We are fitting out server rooms where technicians work from the cold aisle and only the mains comes from behind.
We need a 1U storage rack server with its data ports at the front.

1. Volume: 2,000 a year.
2. Rack: EIA-310, 19 in. Flanges are 482.6 mm over all, holes 465.1 mm apart with M5 cage nuts, the opening is 450 mm and the unit pitch 44.45 mm. Fixing to the posts must need no tools.
3. Depth: at most 1,000 mm behind the post face, without the mains plug.
4. Rails: our slide rails have four keyholes a side for 5.5 mm necks, 100, 320, 540 and 760 mm from the front and 17 mm above the underside. Lid, air shroud and rails are ordered separately; allow 1 mm for the lid.
5. Contents: one 120 W processor, twelve DDR4 modules (4 W each), eight 3.5 in SATA drives (8 W each) and two low-profile, half-length PCIe cards, one of them a 15 W QSFP network card.
6. Connections: three RJ45, two USB and two 9-pin serial ports at the front; 230 V through a C14 inlet at the rear.
7. Cooling: front to back, from 35 °C air. At full load the air leaves at most 15 K warmer, also with one fan stopped.
8. Service, switched off: a fan, a memory module and the power supply change without tools, a drive with at most a screwdriver. No other drive or fan has to come out first.
9. Label: at least 40 x 20 mm, readable from the front with the server in the rack.
10. Mass: at most 18 kg with drives, without lid and rails.
11. Sag: loaded and on its rails, it must not touch an equally high server below.

The maker is a server builder with punching, laser cutting, bending, stamping, machining and board assembly. Its suppliers offer moulding, die casting, extrusion, springs, plating, cables and standard electronics.

# The design

## Heat, current and height

The processor takes 120 W, twelve modules 48 W, eight drives 64 W and the network card 15 W. Eight fans of 12 W add 96 W. That makes 343 W; with converter losses and the second card I plan for 400 W, or 400 / 12 = 33 A at 12 V.

At a 15 K rise the air reaches the fans at 50 °C and 1.09 kg/m³, so they must move 400 / (1.09 x 1,005 x 15) = 0.0243 m³/s, about 24 l/s.

Height is the tightest limit. I set the body at 43.5 mm, which leaves 0.95 mm to the next unit. With a 1 mm lid, nothing inside may rise above 42.5 mm. A memory module is the tallest bought item on the motherboard: its top is at 4 mm standoff + 2 mm board + 2.4 mm seat + 31.25 mm module = 39.65 mm.

## Ports and drives compete for the front

Four drives side by side at the front take 4 x 101.6 = 406 mm of the 436 mm between the walls. The 30 mm left cannot hold three 16 mm jacks, so that layout fails.

Two rows of four behind the motherboard would leave the ports free. But every drive would then breathe air warmed by the processor, and the space beside the board would stand empty.

I split the server lengthwise. The left side holds the motherboard (208 x 398 mm), then a power board, then the supply with its inlet at the rear. The right side holds eight flat drives, two across and four deep. Neighbours stand 3.9 mm apart. Drives face each other in pairs across a 31.5 mm gap, where their plugs and leads lie.

Low-profile cards are 68.9 mm high and cannot stand in 1U. Two risers turn them parallel to the board, above the ports.

## Eight fans beside the supply

A fan row in the middle would span the full width: 436 / 43.1 gives ten fans, and the power and data harnesses would have to cross it. At the rear, beside the supply, eight 40 x 56 mm fans fill the opening and draw air over both sides.

With one stopped, each of the other seven must move 3.5 l/s. They are rated at 13 l/s (28 CFM) in free air and 800 Pa. Back-flow through the stopped fan is the unknown.

Each fan hangs by four rubber mounts in slots open upward, so it lifts out by hand.

## Getting 120 W out of the processor

The heat sink has a copper base, 80 x 108 x 5 mm, with two flattened heat pipes that carry heat from the processor to its front end. Seven stacks of 0.3 mm aluminium fins, 21 mm high, give about 0.2 m² of surface. Nickel plating lets them be soldered.

Four sprung shoulder screws bottom in posts on a steel backplate, so the springs set the load on the processor and the tightening torque does not. I estimate 600 N in all, to be tested.

## A 1 mm floor that must not sag

The chassis is 1 mm galvanised steel. At 1.5 mm the tray alone would gain about 1.8 kg (517 x 865 x 0.5 mm of steel), which uses up most of the mass margin.

Folded parts stiffen the thin floor instead. The two front panels are screwed to it and to each other. A cross member stands behind the motherboard, and the fan wall is the rear beam. Four U-shaped runners lie under the drives. The supply's cage has a roof that carries the fan wall's load to the left side wall.

Eight clinched studs hang the tray in the rails, carrying 18 x 9.81 / 8 = 22 N each on average. The 2 mm ears only hold the server in the rack, by one captive M5 thumbscrew each.

## Changing parts from above

Each drive sits on rubber grommets in a carrier that drops over two pins. Two slotted quarter-turn studs lock it, and a bent-up tab lifts it out.

A brace closes the top of the front. With its two screws out, the card bracket's tab screw loosened and the riser's captive screw undone, a riser and its card lift straight out, because the slits for the card brackets are open upward. The spring fingers on the network card's cage still have to be reshaped for this: they reach 1.5 mm past the panel's front and would catch on it.

The supply slides in from the rear. A tab lanced from its cage runs in a groove in the supply; the groove's end is the stop, and the tab blocks an inverted supply. A sprung latch holds it, and a thumb releases it.

The front has no free area for a label. A 26 mm wide plastic tag therefore slides out 45 mm from under the motherboard. A board standoff in its slot stops it at both ends.

## Power and data paths

The supply is a bought 800 W unit, twice the load. Its card edge plugs into the power board, which distributes 12 V to the motherboard, fans and drives. The power board's fuses still have to be added to the model. The drives' 5 V still needs a converter on one of the boards. A fan board in front of the fan row has room for one outlet for each fan and one for each two drives. These connectors and the fan board's inlet still have to be chosen and added to the model; the fan plugs must pass the 11 x 6 mm holes in the fan wall.

Power leads pass through a window in the cross member. Data leads run along its front and down the right wall.

## Processes for 2,000 a year

Turret punching and bending suit most of the sheet metal, since 2,000 sets do not justify large dies. Tray, panels, fan wall and supply cage need countersinks, tapped collars, embossings or lanced tabs, and the turret makes these in the same run. The cross member, divider, runners and cable covers have only plain holes and are laser-cut.

The carriers reach 16,000 a year and the heat sink fins 68 x 2,000 = 136,000; both get progressive dies. The heat sink base is sawn from copper bar and milled. The tag and the insulating film are cut with a steel-rule die.

Drives, fans, supply, memory, connectors, rail studs and captive screws are bought.

## Order of assembly

1. Press standoffs, pins, lock receptacles and rail studs into the tray.
2. Rivet in runners, divider, cross member, supply cage, cable covers and fan wall.
3. Fit the fan board, tag, fans and power board, then the motherboard.
4. Screw on the vent panel, then the port panel that laps it.
5. Fit processor, heat sink and memory, then risers, slot covers, ears and brace.
6. Lock in the drives, plug in the harnesses and slide in the supply.

## Check against the brief

1. **Volume:** met by processes without large dies; the progressive dies serve 16,000 carriers and 136,000 fins. Not costed.
2. **Rack:** met. 482.6 mm over the ears, holes 465.1 mm apart, 446.8 mm over the side screw heads in the 450 mm opening, 43.5 mm high, thumbscrews turned by hand.
3. **Depth:** met, 899 mm of the 1,000 mm allowed, from the post face to the end of the cord strap.
4. **Rails and lid:** met. The studs match the keyholes, and the lid has its 1 mm.
5. **Contents:** the space is met for every item. The motherboard's voltage regulators still have to be placed, and its memory data lines routed and matched in length, before it can be built.
6. **Connections:** met, with three RJ45, two USB and two 9-pin serial ports at the front and the C14 inlet at the rear.
7. **Cooling:** to be tested with lid and shroud on, one fan stopped, including the processor's temperature.
8. **Service:** met for module and supply, which need no tools, and for a drive, which needs a screwdriver for two quarter turns, and for four screws if the new one has no carrier. A fan lifts out by hand, but its verdict stays open until its plug is settled. No other drive or fan has to come out first. A card also needs the brace off.
9. **Label:** met, about 48 x 26 mm clear of the finger slot, against 40 x 20 mm.
10. **Mass:** met, about 15.5 kg against 18 kg: 5.6 kg of drives, 6.2 kg of sheet steel and 3.7 kg of other parts.
11. **Sag:** to be tested. I estimate just over 0.9 mm against a gap of 0.95 mm. This is the weakest point of the thin floor, and it has practically no margin. Bending tolerances can use it up, so the floor must be stiffened before release, by more runners or a 1.5 mm tray (15.5 + 1.8 = 17.3 kg).

design.py (build123d, millimetres) builds the pieces and their assembly, and ends with product, the parts list, where each made piece names the folder of its shop programs. Its other words: bodies: what moves as one, the first standing still; joins: how the copies of a body hold; joints: a tree, each at 0 in the pose drawn; stops: copies that meet at the end of a range; cables: drawn only; order: each copy with the way it comes from, and how far; show: about six seconds of the product at work; part_of: the larger machine; in_place: wound, tied or threaded where it sits; yearly: how many are made in a year; spec: the ratings, loads, sizes and flows of such a product; turn: leaves its place by turning; aside: pushed off its place meanwhile; tools: tool points with their payload. Part 1 of 2:

FILE: design.py
"""1U storage server with front ports, lid off: one processor, twelve memory modules, eight flat drives."""
from contextlib import contextmanager
from math import radians, tan

from build123d import *


# Chassis
T = 1  # sheet, and its inside bend radius
WIDTH, DEPTH, HEIGHT, WALL_H = 438, 865, 43.5, 41.5
HALF = WIDTH / 2
INNER = HALF - T
VENT, VENT_PITCH = 4.4, 5.5
VENT_ROWS = [4.3 + 5.4 * k for k in range(7)]
PANEL_H, SEAM_X, KNOCKOUT = 40.2, -5.5, (136, VENT_ROWS[2])
CLEAR, RIVET_D, STANDOFF_D, FERRULE_D = 3.4, 3.2, 4.2, 5.5  # holes for M3 screws, rivets and pressed-in parts
CLINCH = 0.08  # a self-clinching shank locks by its knurl and groove; it is drawn plain and so much thicker than its hole
SINK_D, COLLAR_H = 4.6, 1  # countersinks, tapped collars
PANEL_SCREWS = [(-212, 0, 10), (1, T, 8.5), (212, T, 22.5)]
BRACE_SCREW, BRACE_DEPTH = (12, 36), 17
BRACE_DIMPLES, BRACE_DIMPLE = [(x, 8) for x in (-83, -10)], (3, 0.5)  # width, depth
LEDGES, LEDGE_END, JOGGLE = [(-212, -133), (-48, -25), (107, 130), (133, 212)], 25, 12  # stepped down one thickness, at this angle, under the lid
SEAM_TIES = [(x, 10) for x in (4, 34)]  # two screws under the brace join both panels into one beam
PORT_FEET, VENT_FEET, FOOT_W = [(x, 7) for x in (-173.5, -131, -72, -11.5)], [(x, 8) for x in (64.5, 158)], 9  # hang the floor on the panels
WALL_SLOTS = [(107 + 47 * k, 37.5) for k in (0, 1, 2, 3, 4, 5, 8, 9, 10)]
LID_SLOTS = [34, 388, 640]
RAIL_STUDS = [(y, 17) for y in (100, 320, 540, 760)]  # take the keyholes of a slide rail's inner member
DIMPLES = [(x, y) for x in (-102, -52, -17) for y in (626, 766)] + [(-92, 715), (-31, 715), (-62, 657), (-62, 539)]
DIMPLE_D, FLOOR_RIB = 5, (-66, 593, 110, 3)
EAR_T, EAR_H, EAR_SCREWS = 2, 27.8, [14, 36]
RACK_WIDTH, RACK_HOLES, RACK_D, RACK_Z = 482.6, 465.1, 8, [5.95, 21.85]  # EIA-310, 1U
CROSS_Y, CROSS_END, TIES = 404, 150, [2, 74]
CROSS_WINDOWS, WINDOW_TOP = [(-206, -150), (-140, -14), (-4, 138)], 34
SILL_H, GUARD_L = 15, 40  # the cross member's low end and its edge guards
DIVIDER_X = -2.5
COVERS = {"Front": (213, 6.5), "Rear": (415, 12)}  # cable covers: front end, width
COVER_L, COVER_RIVETS, COVER_Z = 144, [22, 122], 31
FAN, FAN_Y, FAN_Z, FAN_HOLES, FAN_PITCH = (40, 56), 807, 21.7, 32, 43.1  # fan 40: holes 32 apart
FAN_X = [-106.3 + FAN_PITCH * k for k in range(8)]
CUSHION, FAN_FLANGE, FAN_LEAD = 1, 4, (-17.8, -10.5)  # each fan drops in on four rubber mounts; its lead leaves by a corner
FAN_WALL_Y = FAN_Y - CUSHION - T / 2
LANCE, FAN_GUIDE = 3.5, (6, 31.5)  # lanced tabs: length; those between the fans: width, height
SNUG = 0.04  # between a tab and the wall that it is riveted to
END_RIVETS = [(y, z) for y in (FAN_Y - 9, DEPTH - 7) for z in (12, 30)]  # in the end tabs of fan wall and fan guard
SUPPLY_X, SUPPLY_Y, SUPPLY, SUPPLY_FAN = -173.5, 676, (86, 196, 40), (-22, 178, 38, 28)
GUIDE_X, CATCH_Y, LEAF, LEAF_T = -130, 846, 30, 1.2
KEY_Y, KEY_Z, KEY_W = 844, 8, 12  # a tab in the supply's bay is its key and its stop
INLET, INLET_AT = (28, 21, 20), (19, 20)  # mains inlet
EDGE_Z = 10  # the supply's card edge
CROSS_RIVETS = [(x, CROSS_Y + 6) for x in (-205, -110, 0, 110, 205)]
DIVIDER_RIVETS = [(DIVIDER_X + 8, y) for y in (50, 200, 380)]
GUIDE_RIVETS = [(GUIDE_X + 8, y) for y in (690, 740, 780)]
ROOF_RIVETS = [(y, 34) for y in (690, 745, 800, 855)]  # flush on both sides, in the supply guide's outer leg
FAN_WALL_RIVETS = [(x, FAN_Y - 8) for x in (-115, -42, 44, 130, 205)]
TAB_RIVETS = [(-1, CROSS_Y - 7, 12), (-1, CROSS_Y - 7, 29), (1, CROSS_Y - 7, 10)]  # side, y, z in the cross member's end tabs
TAG_X, TAG_W, TAG_T, TAG_PULL, TAG_POST = -152, 26, 1.5, 45, 45
TAG_PAD = (24, 10, 2)  # foam under the board rubs on the tag

# Drives: SFF-8301, 6-32 bottom holes 95.25 across
DRIVE, DRIVE_Z = (101.6, 147, 26.1), 11.5
DRIVE_HOLES = [(s * 95.25 / 2, -y) for y in (41.28, 117.48) for s in (-1, 1)]
BAYS = [Location((x, y, 0), turn) for columns, rows in (((53.5, 159), (186, 217.5)), ((46.5, 152), (573, 604.5)))
        for y, turn in zip(rows, (0, 180)) for x in columns]  # origin at the plug end
CARRIER_Z, CARRIER_LOCKS, CARRIER_PINS = 8, [(-31, 6), (0, -153)], [(-20, 6), (30, -153)]  # a lock and a pin at each end
CARRIER_RIBS, RIB = [(-28, -76), (28, -76)], (3, 120, 1.5)
TONGUE = 12.5  # the carrier reaches so far past its drive, and leaves a lane for the leads between two rows
LIFT_TAB = (-10.5, 10, 24)  # on the tongue: x, width, height
CARRIER_OUTLINE = [(-52, -DRIVE[1] - TONGUE), (52, -DRIVE[1] - TONGUE), (52, -8), (-13, -8), (-13, TONGUE), (-42, TONGUE), (-42, -8), (-52, -8)]
CARRIER_WINDOW = [(-18, -130), (18, -130), (18, -24), (-18, -24)]
GROMMET_D, LOCK_D, PIN_HOLE, PLUG_X = 6.2, 6.4, 4.5, 22
RUNNER, RUNNER_RIVETS = (80, 326), [(-30, -150), (30, -150), (0, 0), (-30, 150), (30, 150)]
RUNNERS = [Pos((BAYS[k].position + BAYS[k + 2].position) / 2) for k in (0, 1, 4, 5)]  # one under each two drives that face each other

# Boards, in the chassis' x and y
BOARD_Z, BOARD_T, CARD_T = 4, 2, 1.57
TOP = BOARD_Z + BOARD_T
MAIN = (-214, -6.5, 2.2, 400)
MAIN_HOLES = [(-202, 26), (TAG_X, TAG_POST), (-41, 26), (-191, 97), (-66, 150), (-206, 212), (-20, 216), (-200, 379), (-156, 380), (-112, 386), (-24, 388)]
POWER = (-216, -126, 478, 674)
POWER_HOLES, POWER_SCREW = [(-208, 486), (-208, 650), (-136, 650), (-196, 570), (-181, 533)], (-134, 486)
FAN_BOARD = (-38, 212, 768, 792)
FAN_BOARD_HOLES = [(x, 780) for x in (-32, 53, 142, 206)]
JACK_X, USB_X, SERIAL_X, BUTTON_X, LAMP_X = [-173.5, -152.3, -131.1], [-112, -86], [-59, -23.2], [-203.5, -194.5], -186.7
USB_Z, SERIAL_Z, BUTTON_Z, LAMP_Z, POST_PITCH = 9.5, 11.3, 10, [9, 14], 25  # DE-9: jack posts 25 apart
CPU = (-110.5, 309)
MAIN_HOLES += [(CPU[0] + i * 36, CPU[1] + j * 53) for j in (-1, 1) for i in (-1, 1)]  # carry the heat sink's weight under shock
DIMM_Y, DIMM_SEAT = 302, 2.4
DIMM_X = [CPU[0] + side * (48 + 10.3 * k) for side in (-1, 1) for k in range(6)[::side]]
LATCH_PIVOT = (70, 3)
HEADERS = {"main": (-177, 392.5, 0), "power": (-167, 533, 90), "drives": (-140, 623, 90)}
GRIP = 0.06  # the spring of a plug's contacts or of a clip, drawn as a tight fit
DATA_PORTS = [(-142, 389), (-128, 389)]
FAN_HEADERS = [(x, 786) for x in (-22, -9, 4, 64, 77, 97, 110, 123)]
FAN_INLET, DRIVE_OUTLETS = (30, 780), [(153 + 13.5 * k, 783) for k in range(4)]  # one outlet for each two drives

# Heat sink
SINK_Y, SINK_Z, SINK = 248, 12.5, (80, 108, 5)
SINK_DX, SINK_DY, POCKET = 23.2, 39, 14
SINK_SCREWS = [(CPU[0] + i * SINK_DX, CPU[1] + j * SINK_DY) for j in (-1, 1) for i in (-1, 1)]
SINK_HOLES, SINK_HOLE_D = [(x - CPU[0], y - SINK_Y) for x, y in SINK_SCREWS], 4.5
PIPE, GROOVE_W = (6, 3), 6.2
PIPE_DX, PIPE_Y, PIPE_R, PIPE_TURN = 8, 44, 70, 42  # a pipe runs over the processor, then bends out to the front
GROOVE_TURN = PIPE_TURN + 3  # its groove runs out at the front
FIN_T, FIN_PITCH, FIN_H = 0.3, 1.6, 21
FINS = {"Middle": (20, 108), "Side": (6, 108), "Long": (9, 64), "Short": (9, 15)}  # fins, length
SINK_SPRING, PIN_SPRING = (9.5, 1.6, 12), (5.5, 0.5, 6)  # outside, wire, fitted length
FILM_T, BACKPLATE_T, SINK_POST = 0.5, 2, 8
CLIP_DROP = 18.9  # from a sink screw's head to the underside of its clip

# Risers and cards: PCIe x16, brackets 120 and 79.2 x 18.42
RISER_X, SLOT_Y, RISER_Z = [-100, -16], 89, TOP + 3.7
RISER_HOLES, RISER_SCREW, SHELF_Z, SPACER = [(52, 34), (158, 34)], (-9.5, 177), 13, 9  # the knob stands behind a half-length card, 167.65
FINGERS = [(46.85, 58.05), (59.95, 131.15)]  # the two tongues of a card edge, along y
EDGE_X = [x - 4.5 for x in RISER_X]  # the finger edge of a seated card
CARD_Z, CARD_X, CARD = 22.2, EDGE_X[0], (68.9, 142)
BRACKET_T, BRACKET_W, BRACKET_Z, FULL, LOW = 0.8, 18.42, 28.5, 120, 79.2
TIP_PAST, TAB_W, TAB_OFFSET, TAB_NOTCH = 15, 19.05, 3.17, 5.08  # PCIe bracket: tip past the finger edge; tab's width, its offset, its notch from the face
TAB_X, TAB_WAY, BLANK = [EDGE_X[0] + TIP_PAST - FULL, EDGE_X[1] + TIP_PAST - LOW, 101], [1, 1, -1], 106  # the third window has no riser, only a blank
SHELVES = [(T - TAB_NOTCH, BRACKET_Z - BRACKET_W / 2, 6)] * 2 + [(-6.5, BRACKET_Z, 9)]  # y and z of a tab's screw, width of its shelf
COVER_FIELD, COVER_VENTS = (60, 82, 7.5), [(23 + 6.75 * k, 0) for k in range(12)]
WINDOW_H = 12
CAGE_X, CHIP, CARD_HOLES = -153, (-145, 76), [(-169, 9), (-118.5, 9)]
CARD_SINK, PIN_FINS, PIN_FIN, PIN_PITCH = (46.5, 36.5, 11), (11, 6), (1.5, 4), (4.5, 6.5)
PIN_BASE, PUSH_PINS = 2, [(18, -13), (-18, 13)]

PLAN, FRONT, SIDE = Plane.XY, Plane.XZ, Plane.YZ
CUT = Mode.SUBTRACT


@contextmanager
def pad(plane, start, end, mode=Mode.ADD, taper=0):
    """A sketch on a main plane, extruded from start to end along the third axis."""
    way = sum(plane.z_dir)
    with BuildSketch(plane.offset(way * start)) as sketch:
        yield
    extrude(sketch.sketch, abs(end - start), dir=plane.z_dir * way * (1 if end > start else -1), taper=taper, mode=mode)


def rect(u0, u1, v0, v1, r=0, mode=Mode.ADD):
    rects([((u0 + u1) / 2, (v0 + v1) / 2)], abs(u1 - u0), abs(v1 - v0), r, mode)


def rects(points, w, h, r=0, mode=Mode.ADD):
    with Locations(*points):
        RectangleRounded(w, h, r, mode=mode) if r else Rectangle(w, h, mode=mode)


def discs(points, d, mode=Mode.ADD):
    with Locations(*points):
        Circle(d / 2, mode=mode)


def outline(*points, r=0, mode=Mode.ADD):
    with BuildSketch() as sketch:
        Polygon(*points, align=None)
        if r:
            fillet(sketch.vertices(), r)
    add(sketch.sketch, mode=mode)


def bent(*points, t=T):
    """The section of a bent sheet, by the corners of its middle line."""
    with BuildLine() as middle:
        FilletPolyline(*points, radius=1.5 * t)
    trace(middle.line, line_width=t)


def turned(*points, mode=Mode.ADD):
    """A profile of radii and heights, revolved about z."""
    with BuildSketch(FRONT) as profile:
        Polygon(*points, align=None)
    revolve(profile.sketch, Axis.Z, mode=mode)


def at(point, way):
    """A place whose z axis points that way."""
    return Plane(point, z_dir=way).location


def collars(places, t=T):
    """Extruded holes, tapped M3, on the face that they rise from."""
    with Locations(*places):
        Cylinder((3 + t) / 2, COLLAR_H, align=(Align.CENTER, Align.CENTER, Align.MIN))
        Cylinder(1.5, 2 * (t + COLLAR_H), mode=CUT)


def countersinks(places):
    with Locations(*places):
        CounterSinkHole(RIVET_D / 2, SINK_D / 2, T, 90)


def emboss(points, w, l, h, t=T, z=0, way=1):
    """Raised fields with 45 degree walls in a sheet that lies on z, or sunk ones in a sheet below it; a field without a length is round."""
    for start, mode in ((z + way * t, Mode.ADD), (z, CUT)):
        with pad(PLAN, start, start + way * h, mode, taper=45):
            rects(points, w + 2 * h, l + 2 * h, h + 1) if l else discs(points, w + 2 * h)


def lances(places, w):
    """Tabs cut on three sides and turned square. A place is the middle of the opening, on the sheet's middle plane; the root lies toward its -y."""
    with Locations(*places):
        Box(w, LANCE, T, mode=CUT)
        with Locations((0, -LANCE / 2, LANCE / 2)):
            Box(w, T, LANCE)


def spot(place, point):
    """The x and y of a point of a placed piece."""
    return tuple((place * Pos(*point)).position)[:2]


def columns(first, count, rows):
    return [(first + VENT_PITCH * k, z) for k in range(count) for z in rows]


X, Y, Z = Vector(1, 0, 0), Vector(0, 1, 0), Vector(0, 0, 1)
BOARD_POSTS = MAIN_HOLES + POWER_HOLES + FAN_BOARD_HOLES
RISER_POSTS = [(x + RISER_SCREW[0], RISER_SCREW[1]) for x in RISER_X]
BAY_POSTS = [spot(bay, lock) for bay in BAYS for lock in CARRIER_LOCKS]
BAY_PINS = [spot(bay, pin) for bay in BAYS for pin in CARRIER_PINS]
ON_FLOOR = {"Divider-1": DIVIDER_RIVETS, "Cross member-1": CROSS_RIVETS, "Supply guide-1": GUIDE_RIVETS, "Fan wall-1": FAN_WALL_RIVETS,
            **{f"Runner-{n}": [spot(runner, point) for point in RUNNER_RIVETS] for n, runner in enumerate(RUNNERS, 1)}}
FLOOR_RIVETS = [at((x, y, 0), -Z) for points in ON_FLOOR.values() for x, y in points]
WALL_RIVETS = ([at((s * HALF, y, z), s * X) for s, y, z in TAB_RIVETS] + [at((HALF, y + dy, COVER_Z), X) for y, _ in COVERS.values() for dy in COVER_RIVETS]
               + [at((HALF, y, z), X) for y, z in END_RIVETS])
BAY_RIVETS = [at((GUIDE_X, y, z), -X) for y, z in END_RIVETS]
FLUSH_RIVETS = [at((-HALF, y, z), -X) for y, z in ROOF_RIVETS]
FLUSH_TAILS = [rivet * at((0, 0, -2 * T), -Z) for rivet in FLUSH_RIVETS]
TIE_SCREWS = [Pos(x, y, HEIGHT - T) for x, y in SEAM_TIES]
FOOT_SCREWS = [at((x, y, 0), -Z) for x, y in PORT_FEET + VENT_FEET]
TIE_COLLARS, FOOT_COLLARS = ([screw * at((0, 0, -2 * T), -Z) for screw in screws] for screws in (TIE_SCREWS, FOOT_SCREWS))
WALL_SCREWS = [(y, EAR_H / 2) for y in EAR_SCREWS] + [BRACE_SCREW]
TRAY_COLLARS = [at((x, y + 2 * T, z), Y) for x, y, z in PANEL_SCREWS] + [at((s * INNER, y, z), -s * X) for s in (-1, 1) for y, z in WALL_SCREWS]
SHELF_COLLARS = [at((x - s * T, y, z), -s * X) for x, s, (y, z, _) in zip(TAB_X, TAB_WAY, SHELVES)]
EAR_COLLARS = [at((x - TAB_X[0], CARD_Z - BRACKET_Z - BRACKET_T, T - y), -Y) for x, y in CARD_HOLES]
FAN_CORNERS = [(i * FAN_HOLES / 2, j * FAN_HOLES / 2) for j in (1, -1) for i in (-1, 1)]  # a fan hangs by the upper two, in front and behind
FAN_SEATS = [(x + dx, FAN_Z + dz) for x in FAN_X for dx, dz in FAN_CORNERS[:2]]
FAN_GUIDES = [Plane((x + (FAN_PITCH - LANCE) / 2, FAN_WALL_Y, FAN_GUIDE[1]), x_dir=-Z, z_dir=Y).location for x in FAN_X[:-1]]
KEY = Plane((GUIDE_X + T / 2, KEY_Y, KEY_Z + LANCE / 2), x_dir=-Y, z_dir=-X).location


# ---------------------------------------------------------------- chassis
def end_tabs(y, rivets):
    """A wall behind the drives, with a tab at each end that lies on the supply guide or the side wall"""
    left, right = GUIDE_X + 1.5 * T, INNER - T / 2 - SNUG
    with pad(PLAN, 6, 36):
        bent((left, y - 11.5), (left, y), (right, y), (right, y - 11.5))
    for x in (left, right):
        with pad(SIDE, x - T / 2, x + T / 2, CUT):
            discs(rivets, RIVET_D)


def fan_seats():
    """Slots, open upward, for the fans' rubber mounts"""
    with Locations(*FAN_SEATS):
        SlotCenterPoint((0, 5), (0, 0), RIVET_D)


def make_tray():
    side = HALF - T / 2
    (left_x, _, left_z), (middle_x, _, middle_z), (right_x, _, right_z) = PANEL_SCREWS
    with BuildPart() as tray:
        with pad(FRONT, T, DEPTH - 2 * T):
            bent((-side, WALL_H), (-side, T / 2), (side, T / 2), (side, WALL_H))
        with pad(SIDE, GUIDE_X + 4, INNER - 3):  # fan guard, riveted at both ends
            bent((DEPTH - 3, T / 2), (DEPTH - T / 2, T / 2), (DEPTH - T / 2, WALL_H))
        end_tabs(DEPTH - T / 2, END_RIVETS[2:])
        # Three tabs take the panels' screws
        with pad(PLAN, 0, T, CUT):
            rect(middle_x - 7.5, middle_x + 7.5, 0, 5)
        with pad(SIDE, middle_x - 6, middle_x + 6):
            bent((6, T / 2), (2.5, T / 2), (2.5, middle_z + 5))
        for s, x, y, z in ((-1, left_x, 1.5, left_z), (1, right_x, 2.5, right_z)):
            with pad(SIDE, s * INNER, s * HALF, CUT):
                rect(0, y + 2.5, z - 6, z + 6)
            with pad(PLAN, z - 4.5, z + 4.5):
                bent((s * side, y + 4), (s * side, y), (x - s * 4.5, y))
        with pad(SIDE, -HALF, -INNER + 3, CUT):  # the low tab stands clear of the brake's punch
            rect(0, 4, 0, left_z - 6)
        with pad(SIDE, -HALF, HALF, CUT):
            rects(WALL_SLOTS, 10, 2, 0.9)
            for y in LID_SLOTS:  # L-slots for the lid's studs
                rect(y, y + 5, 34, WALL_H)
                rect(y - 7, y + 5, 34, 38)
            discs(RAIL_STUDS, STANDOFF_D)
        collars(TRAY_COLLARS)
        with pad(PLAN, 0, T, CUT):
            discs(BOARD_POSTS + [POWER_SCREW] + RISER_POSTS + BAY_POSTS + BAY_PINS, STANDOFF_D)
        countersinks(FLOOR_RIVETS + WALL_RIVETS + FLUSH_RIVETS + FOOT_SCREWS)
        emboss(DIMPLES, DIMPLE_D, 0, 1)
        emboss([FLOOR_RIB[:2]], *FLOOR_RIB[2:], 1)
        with pad(FRONT, DEPTH - T, DEPTH, CUT):
            fan_seats()
            rects([(x, z) for x, z in columns(GUIDE_X + 9.5, 61, [8 + VENT_PITCH * k for k in range(6)]) if all(abs(x - u) > 5 or abs(z - v) > 5 for u, v in FAN_SEATS)], VENT, VENT)
    return tray.part


def card_window(n, end_x):
    """A card's window, with room for its shelf and a slit for its bracket's tab. At a riser the slit is open upward, and the card lifts out with it."""
    tab_x, s, (_, z, width) = TAB_X[n], TAB_WAY[n], SHELVES[n]
    rect(tab_x - s * 3.5, end_x, BRACKET_Z - WINDOW_H / 2, BRACKET_Z + WINDOW_H / 2)
    rect(tab_x - s * 1.75, tab_x + s * 8.25, z - width / 2 - 1.5, BRACKET_Z)
    rect(tab_x - s * 0.5, tab_x + s * 2.5, BRACKET_Z, PANEL_H if n < len(RISER_X) else BRACKET_Z + 10)


def card_shelf(n, y):
    """The flange, bent out of the window, to which the tab is screwed."""
    x, s, (screw_y, z, width) = TAB_X[n] - TAB_WAY[n] * T / 2, TAB_WAY[n], SHELVES[n]
    with pad(PLAN, BRACKET_Z - 4.5, BRACKET_Z + 4.5):
        bent((x - s * 4, y + T / 2), (x, y + T / 2), (x, screw_y - width / 2))
    with pad(SIDE, x - T / 2, x + T / 2):
        rect(screw_y - width / 2, screw_y + width / 2, z - width / 2, BRACKET_Z)
    collars([SHELF_COLLARS[n]])


def top_flange(y):
    """Under the brace, the port panel's flange lies on the vent panel's"""
    (left, _), (right, _), z = *SEAM_TIES, HEIGHT - 1.5 * T - y
    with pad(SIDE, left - 7, right + 7):
        bent((y + T / 2, PANEL_H - 2), (y + T / 2, z), (15, z))


def panel_feet(y, points):
    """Screwed to the floor from below"""
    with pad(FRONT, y, y + T, CUT):
        rects([(x, 2) for x, _ in points], FOOT_W + 3, 4)
    for x, screw_y in points:
        with pad(SIDE, x - FOOT_W / 2, x + FOOT_W / 2):
            bent((y + T / 2, 5), (y + T / 2, 1.5 * T), (screw_y + 4, 1.5 * T))
    collars([Pos(*point, 2 * T) for point in points])

def make_port_panel():
    with BuildPart() as panel:
        with pad(FRONT, 0, T):
            rect(-HALF, SEAM_X, 0, PANEL_H)
            rect(SEAM_X, SEAM_TIES[1][0] + 7, BRACKET_Z + WINDOW_H / 2, PANEL_H)  # laps the vent panel
        with pad(FRONT, 0, T, CUT):
            card_window(0, -110)
            card_window(1, -21)
            rects([(x, TOP + 6.5) for x in JACK_X], 16.8, 13.8)
            rects([(x, USB_Z) for x in USB_X], 14, 6.6)
            rects([(x, SERIAL_Z) for x in SERIAL_X], 18.8, 10, 2.5)
            discs([(x + s * POST_PITCH / 2, SERIAL_Z) for x in SERIAL_X for s in (-1, 1)], CLEAR)
            discs([(x, BUTTON_Z) for x in BUTTON_X], 5.5)
            discs([(LAMP_X, z) for z in LAMP_Z], 3.8)
            rect(TAG_X - TAG_W / 2 - 0.3, TAG_X + TAG_W / 2 + 0.3, 0, 2.8)
            rects(columns(-105.5, 3, VENT_ROWS[4:]) + columns(-101.7, 2, VENT_ROWS[:3]) + columns(-16.5, 2, VENT_ROWS[3:]), VENT, VENT)
            rects(columns(-72, 9, [19.3]) + columns(-197.5, 3, [19.3]) + columns(-119, 2, [19.3]), VENT, 2)
            rects(columns(-216, 1, VENT_ROWS[4:]), 2, VENT)
        card_shelf(0, 0)
        card_shelf(1, 0)
        top_flange(0)
        panel_feet(0, PORT_FEET)
        countersinks([at(PANEL_SCREWS[0], -Y)] + TIE_SCREWS)
    return panel.part


def make_vent_panel():
    grid = columns(9.5, 15, VENT_ROWS[2:3]) + columns(9.5, 19, VENT_ROWS[:2]) + columns(108.5, 1, VENT_ROWS[2:4]) + columns(114, 19, VENT_ROWS)
    plain = [(*PANEL_SCREWS[2][::2], 6), (*KNOCKOUT, 12)] + [(x, 0, 6) for x, _ in VENT_FEET]  # no vents at the feet
    with BuildPart() as panel:
        with pad(FRONT, T, 2 * T):
            rect(SEAM_X - 1.8, INNER - T, T, PANEL_H)
        with pad(FRONT, T, 2 * T, CUT):
            card_window(2, SEAM_X - 2)
            rect(SEAM_X - 2, SEAM_TIES[0][0] - 7, BRACKET_Z - BRACKET_W / 2 - 1, PANEL_H)  # the second card's bracket lifts out past here
            rect(SEAM_X, SEAM_TIES[1][0] + 8.5, PANEL_H - 2, PANEL_H)
        card_shelf(2, T)
        top_flange(T)
        panel_feet(T, VENT_FEET)
        collars(TIE_COLLARS)
        countersinks([at(screw, -Y) for screw in PANEL_SCREWS[1:]])
        with pad(FRONT, T, 2 * T, CUT):
            rects([(x, z) for x, z in grid if all(abs(x - u) > 6 or abs(z - v) > h for u, v, h in plain)], VENT, VENT)
            with Locations(KNOCKOUT):  # hangs by its corners; broken out for a further port
                with GridLocations(VENT_PITCH, 5.4, 2, 4):
                    Rectangle(VENT, VENT)
                with GridLocations(14.4, 0, 2, 1):
                    Rectangle(1, 21.8)
                with GridLocations(0, 25, 1, 2):
                    Rectangle(13, 1)
    return panel.part


def make_brace():
    """Two screws hold it; without it, the cards lift straight out."""
    top, side, notches = HEIGHT - T / 2, HALF + T / 2, [-190.5, -67, 13, 99]
    with BuildPart() as brace:
        with pad(FRONT, 2.5, BRACE_DEPTH):
            bent((-side, 31), (-side, top), (side, top), (side, 31))
        with pad(SIDE, -INNER + 1.5, INNER - 1.5):
            bent((-T / 2, 38.8), (-T / 2, top), (BRACE_DEPTH, top))
        for x0, x1 in LEDGES:
            with pad(SIDE, x0, x1):
                bent((BRACE_DEPTH - 1, top), (BRACE_DEPTH + 0.5, top), (BRACE_DEPTH + 0.5 + T / tan(radians(JOGGLE)), top - T), (LEDGE_END, top - T))
        with pad(PLAN, 40.5, HEIGHT, CUT):
            rects([(x, y) for x, y in columns(-211, 78, [0]) if all(abs(x - n) > 10 for n in notches)], VENT, 4)
            discs([(x, 0) for x in notches], 13)
        with pad(SIDE, -HALF - T, HALF + T, CUT):
            discs([BRACE_SCREW], CLEAR)
        emboss(BRACE_DIMPLES, BRACE_DIMPLE[0], 0, BRACE_DIMPLE[1], z=HEIGHT, way=-1)
    return brace.part


def make_ear():
    """The right ear about its middle height; turned over, it is the left one."""
    with BuildPart() as ear:
        with pad(PLAN, -EAR_H / 2, EAR_H / 2):
            bent((RACK_WIDTH / 2, EAR_T / 2), (HALF + EAR_T / 2, EAR_T / 2), (HALF + EAR_T / 2, 44), t=EAR_T)
        with pad(FRONT, 0, EAR_T, CUT):
            discs([(RACK_HOLES / 2, z - EAR_H / 2) for z in RACK_Z], RACK_D)
        with pad(SIDE, HALF, HALF + EAR_T, CUT):
            discs([(y, 0) for y in EAR_SCREWS], CLEAR)
    return ear.part


def make_cross_member():
    """Its foot points to the rear, away from the motherboard's solder tails."""
    web, end, tab = CROSS_Y + T / 2, INNER - 3.5, INNER - T / 2
    with BuildPart() as member:
        with pad(SIDE, -end, end):
            bent((CROSS_Y + 11, 1.5 * T), (web, 1.5 * T), (web, WALL_H - T / 2), (CROSS_Y + 8, WALL_H - T / 2))
        with pad(FRONT, CROSS_Y, CROSS_Y + 8, CUT):
            for x0, x1 in CROSS_WINDOWS:
                rect(x0, x1, 8, WINDOW_TOP)
            rect(-206, -190, 30, WALL_H)
            rect(CROSS_END, INNER, SILL_H, WALL_H)
        for s, top in ((-1, 35), (1, SILL_H)):
            with pad(PLAN, 5, top):
                bent((s * (end - 2), web), (s * tab, web), (s * tab, CROSS_Y - 12))
            with pad(SIDE, s * (INNER - T), s * INNER, CUT):
                discs([(y, z) for side, y, z in TAB_RIVETS if side == s], RIVET_D)
        with pad(PLAN, T, 2 * T, CUT):
            discs(CROSS_RIVETS, RIVET_D)
    return member.part


def make_divider():
    web = DIVIDER_X + T / 2
    with BuildPart() as divider:
        with pad(FRONT, 9, CROSS_Y - 13):
            bent((web, 38), (web, 1.5 * T), (DIVIDER_X + 13, 1.5 * T))
        with pad(SIDE, DIVIDER_X, DIVIDER_X + T):  # this nose backs the long slot cover
            rect(3.3, 9, 18, 38)
        with pad(PLAN, T, 2 * T, CUT):
            discs(DIVIDER_RIVETS, RIVET_D)
    return divider.part


def make_cable_cover(width):
    with BuildPart() as cover:
        with pad(FRONT, 0, COVER_L):
            bent((-T / 2, COVER_Z - 5), (-T / 2, 39.5), (-width, 39.5))
        with pad(SIDE, -T, 0, CUT):
            discs([(y, COVER_Z) for y in COVER_RIVETS], RIVET_D)
    return cover.part


def make_supply_guide():
    """A cage round the supply. Its roof carries the fan wall's load across to the side wall."""
    web, leg, roof = GUIDE_X + T / 2, -INNER + T / 2, HEIGHT - 1.5 * T
    fan_x, fan_y, fan_w, fan_l = SUPPLY_FAN
    with BuildPart() as guide:
        with pad(FRONT, SUPPLY_Y + 2, DEPTH - 2):
            bent((leg, 2.5), (leg, roof), (web, roof), (web, 1.5 * T), (GUIDE_X + 13, 1.5 * T))
        with pad(SIDE, GUIDE_X, GUIDE_X + 13, CUT):
            rect(FAN_Y - 20, DEPTH, 0, 4.5)
            rect(CATCH_Y - 4.5, CATCH_Y + 5, 16.2, 25.8)  # latch seat
        with pad(PLAN, roof - T / 2, roof + T / 2, CUT):
            rects([(SUPPLY_X + fan_x + 0.5, SUPPLY_Y + fan_y)], fan_w - 1, fan_l)
        with pad(PLAN, T, 2 * T, CUT):
            discs(GUIDE_RIVETS, RIVET_D)
        lances([KEY], KEY_W)
        countersinks(BAY_RIVETS + FLUSH_TAILS)
    return guide.part


def make_fan_wall():
    """Riveted to floor, side wall and supply guide, it is the rear cross beam."""
    lead_x, lead_z = FAN_LEAD
    with BuildPart() as wall:
        with pad(SIDE, GUIDE_X + 4, INNER - 3):
            bent((FAN_Y - 13, 1.5 * T), (FAN_WALL_Y, 1.5 * T), (FAN_WALL_Y, HEIGHT - 1.5 * T), (FAN_Y - 12, HEIGHT - 1.5 * T))
        end_tabs(FAN_WALL_Y, END_RIVETS[:2])
        with pad(FRONT, FAN_WALL_Y - T / 2, FAN_WALL_Y + T / 2, CUT):
            discs([(x, FAN_Z) for x in FAN_X], 35)
            rects([(x + lead_x + 4, FAN_Z + lead_z + 1) for x in FAN_X], 11, 6, 1.5)  # the lead passes outside the blades
            discs([(x + dx, FAN_Z + dz) for x in FAN_X for dx, dz in FAN_CORNERS[2:]], RIVET_D)
        with pad(FRONT, FAN_WALL_Y - 2 * T, FAN_WALL_Y + T / 2, CUT):
            fan_seats()
        with pad(PLAN, T, 2 * T, CUT):
            discs(FAN_WALL_RIVETS, RIVET_D)
        lances(FAN_GUIDES, FAN_GUIDE[0])
    return wall.part


def make_runner():
    """Two carriers rest on its legs, and it stiffens the floor"""
    (width, length), bays = RUNNER, [RUNNERS[0].inverse() * BAYS[k] for k in (0, 2)]
    side = (width - T) / 2
    with BuildPart() as runner:
        with pad(FRONT, -length / 2, length / 2):
            bent((-side, CARRIER_Z), (-side, 1.5 * T), (side, 1.5 * T), (side, CARRIER_Z))
        with pad(PLAN, T, 2 * T, CUT):
            discs(RUNNER_RIVETS, RIVET_D)
            discs([spot(bay, CARRIER_LOCKS[0]) for bay in bays], 9.5)
            discs([spot(bay, CARRIER_PINS[0]) for bay in bays], 7.5)
    return runner.part


def make_carrier():
    """Under one drive; its tab lifts the plug end out from between the neighbours"""
    tab_x, tab_w, tab_h = LIFT_TAB
    with BuildPart() as carrier:
        with pad(FRONT, TONGUE - tab_w, TONGUE):
            bent((tab_x - 5, T / 2), (tab_x, T / 2), (tab_x, tab_h))
        with pad(PLAN, 0, T):
            outline(*CARRIER_OUTLINE, r=2)
            outline(*CARRIER_WINDOW, r=4, mode=CUT)
            discs(DRIVE_HOLES, GROMMET_D, CUT)
            discs(CARRIER_PINS, PIN_HOLE, CUT)
            discs(CARRIER_LOCKS, LOCK_D, CUT)
        emboss(CARRIER_RIBS, *RIB)
    return carrier.part


def make_tag():
    with BuildPart() as tag:
        with pad(PLAN, 0, TAG_T):
            rect(-TAG_W / 2, TAG_W / 2, -13, TAG_POST + TAG_PULL + 8, 5)
            rects([(0, -7)], 16, 3.2, 1.5, CUT)
            rects([(0, TAG_POST + TAG_PULL / 2)], STANDOFF_D + 0.4, TAG_PULL + STANDOFF_D, 2, CUT)
    return tag.part


# ---------------------------------------------------------------- cards
def bracket_tab(start, end):
    with pad(FRONT, start, end):
        bent((6, -BRACKET_T / 2), (BRACKET_T / 2, -BRACKET_T / 2), (BRACKET_T / 2, 11.4), t=BRACKET_T)


def slot_bracket(length):
    """A PCIe bracket, lying along x from its tab; the outside is up. Its notch lifts off the loosened screw."""
    half, tip = BRACKET_W / 2, 10.2 / 2
    bracket_tab(-half - TAB_OFFSET, TAB_W - half - TAB_OFFSET)
    with pad(PLAN, -BRACKET_T, 0):
        outline((3, -half), (length - 11.4, -half), (length - 7.3, -tip), (length, -tip), (length, tip), (length - 7.3, tip), (length - 11.4, half), (3, half))
    with pad(SIDE, 0, BRACKET_T, CUT):
        with Locations((-half - 2, TAB_NOTCH)):
            SlotCenterToCenter(4, 4.4)


def make_short_cover():
    with BuildPart() as cover:
        slot_bracket(LOW)
        with pad(PLAN, -BRACKET_T, 0, CUT):
            discs(columns(12, 10, [-0.6, 4.8]), 4.2)
    return cover.part


def make_long_cover():
    with BuildPart() as cover:
        bracket_tab(-BRACKET_W / 2, BRACKET_W / 2 - 3.5)
        with pad(PLAN, -BRACKET_T, 0):
            rect(3, BLANK, -BRACKET_W / 2, BRACKET_W / 2)
        with pad(SIDE, 0, BRACKET_T, CUT):
            discs([(0, 2 * T - SHELVES[2][0])], CLEAR)
        emboss([(COVER_FIELD[0], 0)], *COVER_FIELD[1:], 1, BRACKET_T, -BRACKET_T)
        with pad(PLAN, -BRACKET_T, 2, CUT):
            rects(COVER_VENTS + [(12, -3), (12, 3)], 4, 4)
    return cover.part


def make_card_bracket():
    cage, seat = CAGE_X - TAB_X[0], CARD_Z - BRACKET_Z
    with BuildPart() as bracket:
        slot_bracket(FULL)
        with pad(PLAN, -BRACKET_T, 0, CUT):
            rect(cage - 9.8, cage + 9.8, seat + CARD_T - 0.2, seat + CARD_T + 9.5)
            discs([(cage + s * (12.3 + 2.2 * i), -2.2 + 2.6 * j + 1.3 * (i % 2)) for s in (-1, 1) for i in range(3) for j in range(4 - i % 2)], 1.5)
            rects([(x - TAB_X[0], seat - 2) for x, _ in CARD_HOLES], 9.5, 6.6)
        for x, y in CARD_HOLES:  # two ears carry the card
            with pad(SIDE, x - TAB_X[0] - 3.75, x - TAB_X[0] + 3.75):
                bent((seat + 3, -BRACKET_T / 2), (seat - BRACKET_T / 2, -BRACKET_T / 2), (seat - BRACKET_T / 2, T - y - 3.75), t=BRACKET_T)
        collars(EAR_COLLARS, BRACKET_T)
    return bracket.part


def make_riser_bracket():
    """About the riser's middle plane."""
    x, (screw_x, screw_y) = CARD_T / 2 + SPACER - T / 2, RISER_SCREW
    with BuildPart() as bracket:
        with pad(SIDE, x - T / 2, x + T / 2):
            rect(BRACE_DEPTH + 3, screw_y + 9, SHELF_Z + 3.5, 40)
            rect(T + BRACKET_T + 0.3, BRACE_DEPTH + 3, 23, 33)  # this nose backs the tip of the card's bracket, and has room to lift under the brace
            discs(RISER_HOLES, STANDOFF_D, CUT)
        with pad(FRONT, screw_y - 8, screw_y + 8):
            bent((x, SHELF_Z + 5), (x, SHELF_Z + T / 2), (screw_x - 7, SHELF_Z + T / 2))
        with pad(PLAN, SHELF_Z, SHELF_Z + T, CUT):
            discs([RISER_SCREW], FERRULE_D)
    return bracket.part


def make_card_sink():
    width, length, height = CARD_SINK
    with BuildPart() as sink:
        with pad(PLAN, 0, PIN_BASE):
            Rectangle(width, length)
        with pad(PLAN, PIN_BASE, height):
            with GridLocations(*PIN_PITCH, *PIN_FINS):
                Rectangle(*PIN_FIN)
            for x, y in PUSH_PINS:  # two rows of three pins give way to a push pin
                rect(x * 0.6, x * 2, y / 2, y * 2, mode=CUT)
        with pad(PLAN, 0, PIN_BASE, CUT):
            discs(PUSH_PINS, RIVET_D)
    return sink.part


# ---------------------------------------------------------------- boards
def board(limits, holes):
    with pad(PLAN, 0, BOARD_T):
        rect(*limits, 2)
        discs(holes, CLEAR, CUT)


def make_motherboard():
    with BuildPart() as main:
        board(MAIN, MAIN_HOLES)
        with pad(PLAN, 0, BOARD_T, CUT):
            discs(RISER_POSTS + SINK_SCREWS, 4.6)
            rect(-HALF, -207.5, 0, 7, 1)  # clears the tray's tab
    return main.part


def make_power_board():
    with BuildPart() as power:
        board(POWER, POWER_HOLES)
        with pad(PLAN, 0, BOARD_T, CUT):
            discs([POWER_SCREW], FERRULE_D)
    return power.part


def make_fan_board():
    with BuildPart() as fans:
        board(FAN_BOARD, FAN_BOARD_HOLES)
    return fans.part


def card_edge():
    """PCIe x16 tongues along x, from the finger edge at y = 0."""
    for start, end in FINGERS:
        rect(start, end, 0, 9)


def make_riser():
    """x runs to the rear, y upward from the finger edge."""
    with BuildPart() as riser:
        with pad(PLAN, 0, CARD_T):
            rect(40, 205, 8.25, 40 - RISER_Z, 1)
            card_edge()
            discs([(y, z - RISER_Z) for y, z in RISER_HOLES], CLEAR, CUT)
    return riser.part


def on_card(x, y):
    """A point of the chassis on the network card."""
    return y, CARD_X - x


def make_network_card():
    """Low profile; x runs to the rear, y away from the finger edge."""
    with BuildPart() as card:
        with pad(PLAN, 0, CARD_T):
            rect(3, CARD[1], 8.25, CARD[0], 1)
            card_edge()
            discs([on_card(*hole) for hole in CARD_HOLES], CLEAR, CUT)
            discs([on_card(CHIP[0] + x, CHIP[1] + y) for x, y in PUSH_PINS], RIVET_D, CUT)
    return card.part


# ---------------------------------------------------------------- processor cooling
def pipe_path(start, turn, side=1):
    with BuildLine() as path:
        Line((side * PIPE_DX, start), (side * PIPE_DX, PIPE_Y))
        JernArc((side * PIPE_DX, PIPE_Y), (0, -1), PIPE_R, side * turn)
    return path.line

def make_sink_base():
    width, length, height = SINK
    with BuildPart() as base:
        with pad(PLAN, 0, height):
            rect(-width / 2, width / 2, 0, length)
            discs(SINK_HOLES, SINK_HOLE_D, CUT)
        with pad(PLAN, height - PIPE[1], height, CUT):
            for side in (-1, 1):
                trace(pipe_path(length, GROOVE_TURN, side), line_width=GROOVE_W)
    return base.part


def make_fins(count, length):
    """A zipper stack along z, closed above and below by its flanges."""
    with BuildPart() as stack:
        with pad(PLAN, 0, count * FIN_PITCH):
            rect(0, length, 0, FIN_H)
        with pad(SIDE, 0, length, CUT):
            rects([(FIN_H / 2, (k + 0.5) * FIN_PITCH + FIN_T / 2) for k in range(count)], FIN_H - 2 * FIN_T, FIN_PITCH - FIN_T)
    return stack.part


def under_socket(width, length, t):
    with pad(PLAN, 0, t):
        RectangleRounded(width, length, 4)
        RectangleRounded(20, 20, 3, mode=CUT)  # room for capacitors
        discs([(x - CPU[0], y - CPU[1]) for x, y in SINK_SCREWS], STANDOFF_D, CUT)


def make_backplate():
    """Takes the heat sink's screws under the board"""
    with BuildPart() as plate:
        under_socket(80, 94, BACKPLATE_T)
    return plate.part


def make_insulator():
    """Between the board and the backplate"""
    with BuildPart() as film:
        under_socket(84, 98, FILM_T)
    return film.part


def make_spring(outside, wire, length):
    with BuildPart() as spring:
        turned((outside / 2 - wire, 0), (outside / 2, 0), (outside / 2, length), (outside / 2 - wire, length))
    return spring.part


# ---------------------------------------------------------------- bought: fasteners
def make_round(*profile, cross=0):
    """A turned part; cross is the height of a head with a cross recess."""
    with BuildPart() as part:
        turned(*profile)
        if cross:
            with pad(PLAN, cross - 0.9, cross, CUT):
                Rectangle(3.2, 0.7)
                Rectangle(0.7, 3.2)
    return part.part


def make_screw(length):
    return make_round((0, -length), (1.5, -length), (1.5, 0), (2.8, 0), (2.8, 1.1), (1.6, 2.4), (0, 2.4), cross=2.4)


def make_flat_screw(length):
    return make_round((0, -length), (1.5, -length), (1.5, -0.8), (2.3, 0), (0, 0), cross=1e-9)


def make_rivet():
    return make_round((0, -3), (2.3, -3), (2.3, -2), (1.6, -2), (1.6, -0.7), (2.3, 0), (0, 0))


def make_flush_rivet():
    return make_round((0, -2), (2.3, -2), (1.6, -1.3), (1.6, -0.7), (2.3, 0), (0, 0))


def shank(hole, start, end):
    """The part of a self-clinching profile that is pressed into the sheet."""
    return ((hole + CLINCH) / 2, start), ((hole + CLINCH) / 2, end)


def make_standoff(height):
    return make_round((1.5, 0), *shank(STANDOFF_D, 0, T), (STANDOFF_D / 2, T), (STANDOFF_D / 2, height), (1.5, height))


def make_wide_standoff():
    """Wider than the ferrule's hole in the power board"""
    return make_round((1.5, 0), *shank(STANDOFF_D, 0, T), (4, T), (4, BOARD_Z), (1.5, BOARD_Z))


def make_rail_stud():
    """Its neck takes a rail of 1.5 sheet"""
    return make_round((0, -T), *shank(STANDOFF_D, -T, 0), (2.75, 0), (2.75, 1.6), (4.25, 1.6), (4.25, 2.8), (0, 2.8))


def make_guide_pin():
    """Its shoulder carries a drive carrier"""
    return make_round((0, 0), *shank(STANDOFF_D, 0, T), (3, T), (3, CARRIER_Z), (2, CARRIER_Z), (2, 15), (0.8, 18), (0, 18))


def make_ferrule():
    return make_round((1.55, -0.9), *shank(FERRULE_D, -0.9, 0), (3.8, 0), (3.8, 6), (1.55, 6))


def make_knob():
    return make_round((0, -5), (1.5, -5), (1.5, 6), (3.9, 6), (3.9, 4), (5, 4), (5, 11), (4, 12), (0, 12), cross=12)


def make_lock_ferrule():
    """Keeps the stud in the carrier"""
    return make_round((2.7, -0.9), *shank(LOCK_D, -0.9, 0), (4.2, 0), (4.2, 5), (2.7, 5))


def make_lock_stud():
    """Quarter-turn: its pawl lies under the receptacle's roof, and its slot lies along the drive when locked"""
    with BuildPart() as stud:
        add(make_round((0, -5), (1.5, -5), (1.5, 0), (2.65, 0), (2.65, 5), (4.2, 5), (4.2, 7.5), (0, 7.5)))
        with pad(PLAN, 6.3, 7.5, CUT):
            Rectangle(1, 9)
        with pad(SIDE, 0, 2.6):
            discs([(0, -T - 1.5 - 0.75)], 1.5)
    return stud.part


def make_receptacle():
    """The pawl enters by the slot in its roof"""
    with BuildPart() as receptacle:
        turned((0, 0), *shank(STANDOFF_D, 0, T), (4.25, T), (4.25, CARRIER_Z), (1.7, CARRIER_Z), (1.7, CARRIER_Z - 1.5), (3.1, CARRIER_Z - 1.5), (3.1, 3), (0, 3))
        with pad(PLAN, CARRIER_Z - 1.5, CARRIER_Z, CUT):
            Rectangle(2.2, 5.8)
    return receptacle.part


def make_rack_ferrule():
    return make_round((2.55, -EAR_T), *shank(RACK_D, -EAR_T, 0), (4.8, 0), (4.8, 9), (2.55, 9))


def make_rack_screw():
    """M5, drawn back by its spring."""
    with BuildPart() as screw:
        add(make_round((0, -2), (2.5, -2), (2.5, 17), (4.9, 17), (4.9, 8.5), (5.6, 8.5), (5.6, 19.5), (5.1, 20), (3.6, 20), (3.6, 19.5), (0, 19.5), cross=19.5))
        with pad(PLAN, 14, 20, CUT):
            with PolarLocations(5.6, 24):
                Rectangle(0.5, 0.5, rotation=45)
    return screw.part


def make_grommet():
    """Between carrier and drive"""
    return make_round((2.25, -2.5), (4.5, -2.5), (4.5, 0), (GROMMET_D / 2, 0), (GROMMET_D / 2, T), (4.5, T), (4.5, 3.5), (2.25, 3.5))


def make_drive_screw():
    """Its shoulder sets the grommet's squeeze"""
    return make_round((0, -9.5), (1.75, -9.5), (1.75, -6), (2.25, -6), (2.25, 0), (4, 0), (4, 1.5), (0, 1.5), cross=1.5)


def make_sink_screw():
    """Its thick step guides the spring and stops the sink from lifting under shock"""
    step, groove = 0.8 - SINK_SPRING[2], [(2, -CLIP_DROP), (1.6, -CLIP_DROP), (1.6, 0.65 - CLIP_DROP), (2, 0.65 - CLIP_DROP)]
    return make_round((0, -24.5), (1.5, -24.5), (1.5, -20), (2, -20), *groove, (2, step), (3, step), (3, 0), (5.5, 0), (5.5, 6), (5, 6.5), (0, 6.5), cross=6.5)


def make_clip():
    """Keeps a sink screw and its spring on the sink"""
    with BuildPart() as clip:
        with pad(PLAN, 0, 0.6):
            Circle(3.5)
            Circle(1.6, mode=CUT)
            rect(0, 4, -1.4, 1.4, mode=CUT)
    return clip.part


def make_fan_mount():
    """Its barb stays in the fan's flange, its stud drops into a slot, and its cushion is drawn squeezed"""
    return make_round((0, -FAN_FLANGE - 2), (1, -FAN_FLANGE - 2), (2.2, -FAN_FLANGE), (1.65, -FAN_FLANGE), (1.65, 0), (3.5, 0), (3.5, CUSHION),
                      (RIVET_D / 2, CUSHION), (RIVET_D / 2, CUSHION + T), (0, CUSHION + T))


def make_push_pin():
    grip = PIN_SPRING[2] + PIN_BASE + 2.5 + CARD_T
    return make_round((0, -grip - 3), (0.8, -grip - 3), (2, -grip), (1.5, -grip), (1.5, 0), (3.2, 0), (3.2, 1.5), (0, 1.5))


def make_jack_post():
    with BuildPart() as post:
        with pad(PLAN, 0, 4.8):
            RegularPolygon(4.75 / 2, 6, major_radius=False)
        with pad(PLAN, 1, 4.8, CUT):
            Circle(1.42)
        with pad(PLAN, -5, 0):
            Circle(1.42)
    return post.part


def make_block(width, length, height, r=0):
    with BuildPart() as block:
        with pad(PLAN, 0, height):
            rects([(0, 0)], width, length, r)
    return block.part


def make_cable_tie():
    with BuildPart() as tie:
        with pad(SIDE, -2.4, 2.4):
            rect(-11, 9, 24, WALL_H + 1, 2)
            rect(-10, 8, 25, WALL_H, 0.3, CUT)
    return tie.part


def make_edge_guard():
    """Along x, on a cut edge that points up to z = 0"""
    with BuildPart() as guard:
        with pad(SIDE, -GUARD_L / 2, GUARD_L / 2):
            rect(-1.5, 1.5, -4, 1, 0.8)
            rects([(0, -2)], T - GRIP, 4, mode=CUT)
    return guard.part


def make_cable_holder():
    with BuildPart() as holder:
        with pad(FRONT, -1.5, 1.5):
            rect(-1.2, 1.2, 0, 20)
            discs([(0, 25)], 12)
            discs([(0, 25)], 9, CUT)
            rect(-1, 1, 28, 32, mode=CUT)
        with pad(PLAN, 0, 1.2):
            RectangleRounded(10, 10, 1)
    return holder.part


# ---------------------------------------------------------------- bought: drives, fans, supply
def make_drive():
    width, length, height = DRIVE
    with BuildPart() as drive:
        with pad(PLAN, 0, height - 2):
            rect(-width / 2, width / 2, -length, 0, 2)
        with pad(PLAN, 0, 5, CUT):
            discs(DRIVE_HOLES, 3.5)
        for s in (-1, 1):
            with pad(SIDE, s * (width / 2 - 4), s * width / 2, CUT):
                discs([(-28.5, 6.35), (-28.5 - 101.6, 6.35)], 3.5)
        with pad(FRONT, -5, 0, CUT):  # SATA, 7 + 15 contacts
            rects([(PLUG_X, 3.5)], 43, 5)
    return drive.part


def make_drive_cover():
    width, length, _ = DRIVE
    seals = [(0, -15), (39, -17), (40, -50), (-30, -136)]
    with BuildPart() as cover:
        with pad(PLAN, 0, 0.6):
            rect(-width / 2, width / 2, -length, 0, 2)
        with pad(PLAN, 0.6, 1.4):
            outline((-45, -12), (46, -12), (46, -122), (24, -141), (-24, -141), (-46, -118), (-46, -84), (-36, -66), (-45, -50), r=7)
            discs(seals, 19, CUT)
        with pad(PLAN, 1.4, 2):
            outline((-41, -26), (27, -26), (27, -64), (42, -64), (42, -118), (21, -133), (-19, -127), (-41, -114), (-41, -86), (-31, -66), (-41, -48), r=5)
        with pad(PLAN, 0.6, 1):
            discs(seals, 15)
        with pad(PLAN, 0.6, 1.6):
            discs([(-47, -7), (-38, -5), (46, -142), (-44, -142), (-46, -66)], 5.5)
    return cover.part


def make_drive_plug():
    """SATA data and power"""
    with BuildPart() as plug:
        with pad(FRONT, -5, 0):
            Rectangle(43, 5 + GRIP)
        with pad(FRONT, 0, 11):
            rect(-22, 22, -3, 6, 1)
    return plug.part


def make_fan():
    """Along y from the inlet. Two fingers lift it by the corners of its middle flange."""
    side, length = FAN
    with BuildPart() as fan:
        with pad(FRONT, 0, length):
            Circle(side / 2 - 0.2)
        for start, end in ((0, FAN_FLANGE), (length / 2 - FAN_FLANGE, length / 2 + FAN_FLANGE), (length - FAN_FLANGE, length)):
            with pad(FRONT, start, end):
                RectangleRounded(side, side, 3)
        with pad(FRONT, 0, FAN_FLANGE, CUT):
            rects([(FAN_LEAD[0] - 1, FAN_LEAD[1])], 4, 3)
        with pad(FRONT, 0, length, CUT):
            Circle(18.6)
            discs(FAN_CORNERS, 3.3)
        for start, end in ((0, 3), (40, length)):
            with pad(FRONT, start, end):
                Circle(9)
                Rectangle(38, 1.5)
                Rectangle(1.5, 38)
        with pad(FRONT, 3, 40):
            Circle(1.5)
    return fan.part


def make_rotor():
    with BuildPart() as rotor:
        with pad(PLAN, 3.2, 39.8):
            Circle(9)
        with BuildPart(mode=Mode.PRIVATE) as blade:
            with pad(SIDE, 5, 17):
                outline((4.5, 6), (5.5, 6), (-4.5, 26), (-5.5, 26))
        with PolarLocations(0, 5):
            add(blade.part)
        with pad(PLAN, 0, 40, CUT):
            Circle(1.55)
    return rotor.part


def make_supply():
    """From the middle of its front lower edge."""
    (width, length, height), catch = SUPPLY, CATCH_Y - SUPPLY_Y
    with BuildPart() as supply:
        with pad(FRONT, 0, length):
            rect(-width / 2, width / 2, 0, height, 1.2)
        with pad(FRONT, 0, 12, CUT):
            rects([(-32 + 16 * i, 18 + 8.4 * j) for i in range(5) for j in range(3)], 14.4, 6.8)
        with pad(PLAN, EDGE_Z - T - CARD_T / 2, EDGE_Z - T + CARD_T / 2):  # card edge
            rect(-32, 32, -10.5, 0)
        with pad(FRONT, 0, KEY_Y + KEY_W / 2 - SUPPLY_Y, CUT):  # the key's groove, whose end is the stop
            rects([(width / 2, KEY_Z - T)], 7, 3)
        with pad(PLAN, 1, height, CUT):
            rects([SUPPLY_FAN[:2]], *SUPPLY_FAN[2:])
        with pad(FRONT, length - 4, length, CUT):  # fan outlet
            rects([(-37 + 6 * i, 5 + 6 * j) for i in range(6) for j in range(6)], 5, 5)
        with pad(FRONT, length - INLET[1], length, CUT):
            rects([INLET_AT], INLET[0], INLET[2])
        with pad(SIDE, -2, 2):  # handle
            rect(length - 2, length + 24, 5, 33, 4)
            rect(length, length + 20, 9, 29, 1, CUT)
        with pad(PLAN, 15.8, 24.2, CUT):  # the latch's channel
            rect(width / 2 - 6, width / 2, catch - LEAF, length)
    return supply.part


def make_inlet():
    """IEC 60320 C14, from its mouth; the earth pin stands foremost"""
    (width, length, height), (w, h, corner) = INLET, (24.25 / 2, 16.3 / 2, 4.7)
    with BuildPart() as inlet:
        with pad(FRONT, -length, 0):
            Rectangle(width, height)
        with pad(FRONT, -18.5, 0, CUT):
            outline((-w, -h), (w, -h), (w, h - corner), (w - corner, h), (corner - w, h), (-w, h - corner))
        for x, z, tip in ((-7, -2, -6.5), (7, -2, -6.5), (0, 2, -3.5)):
            with pad(FRONT, -18.5, tip):
                rects([(x, z)], 2, 4)
    return inlet.part


def make_supply_latch():
    """A ramp leads in, the square side holds, and 12 N on the tab frees it"""
    side, catch, length = SUPPLY[0] / 2, CATCH_Y - SUPPLY_Y, SUPPLY[1]
    with BuildPart() as latch:
        with pad(PLAN, 16, 24):
            rect(side - LEAF_T, side, catch - LEAF, length + 16)
            outline((side, catch - 4), (side + 2, catch + 2), (side + 2, catch + 4), (side, catch + 4))
    return latch.part


def make_fingers(count, pitch, rise):
    """A row of arched contact springs along x, standing on z = 0."""
    with BuildPart() as fingers:
        for k in range(count):
            with pad(SIDE, (k - count / 2 + 0.1) * pitch, (k - count / 2 + 0.9) * pitch):
                outline((0, 0), (1.5, 0), (3, rise - 0.15), (4.5, 0), (6, 0), (3.4, rise), (2.6, rise))
        with pad(PLAN, 0, 0.15):
            rect(-count * pitch / 2, count * pitch / 2, 5, 7)
    return fingers.part


def make_cord_strap():
    """Round the supply's handle, with a bight for the mains cord"""
    with BuildPart() as strap:
        with pad(PLAN, 0, 12):
            rect(-3, 11, 19, 29, 2)
            rect(-2, 10, 20, 28, 0.3, CUT)
    return strap.part
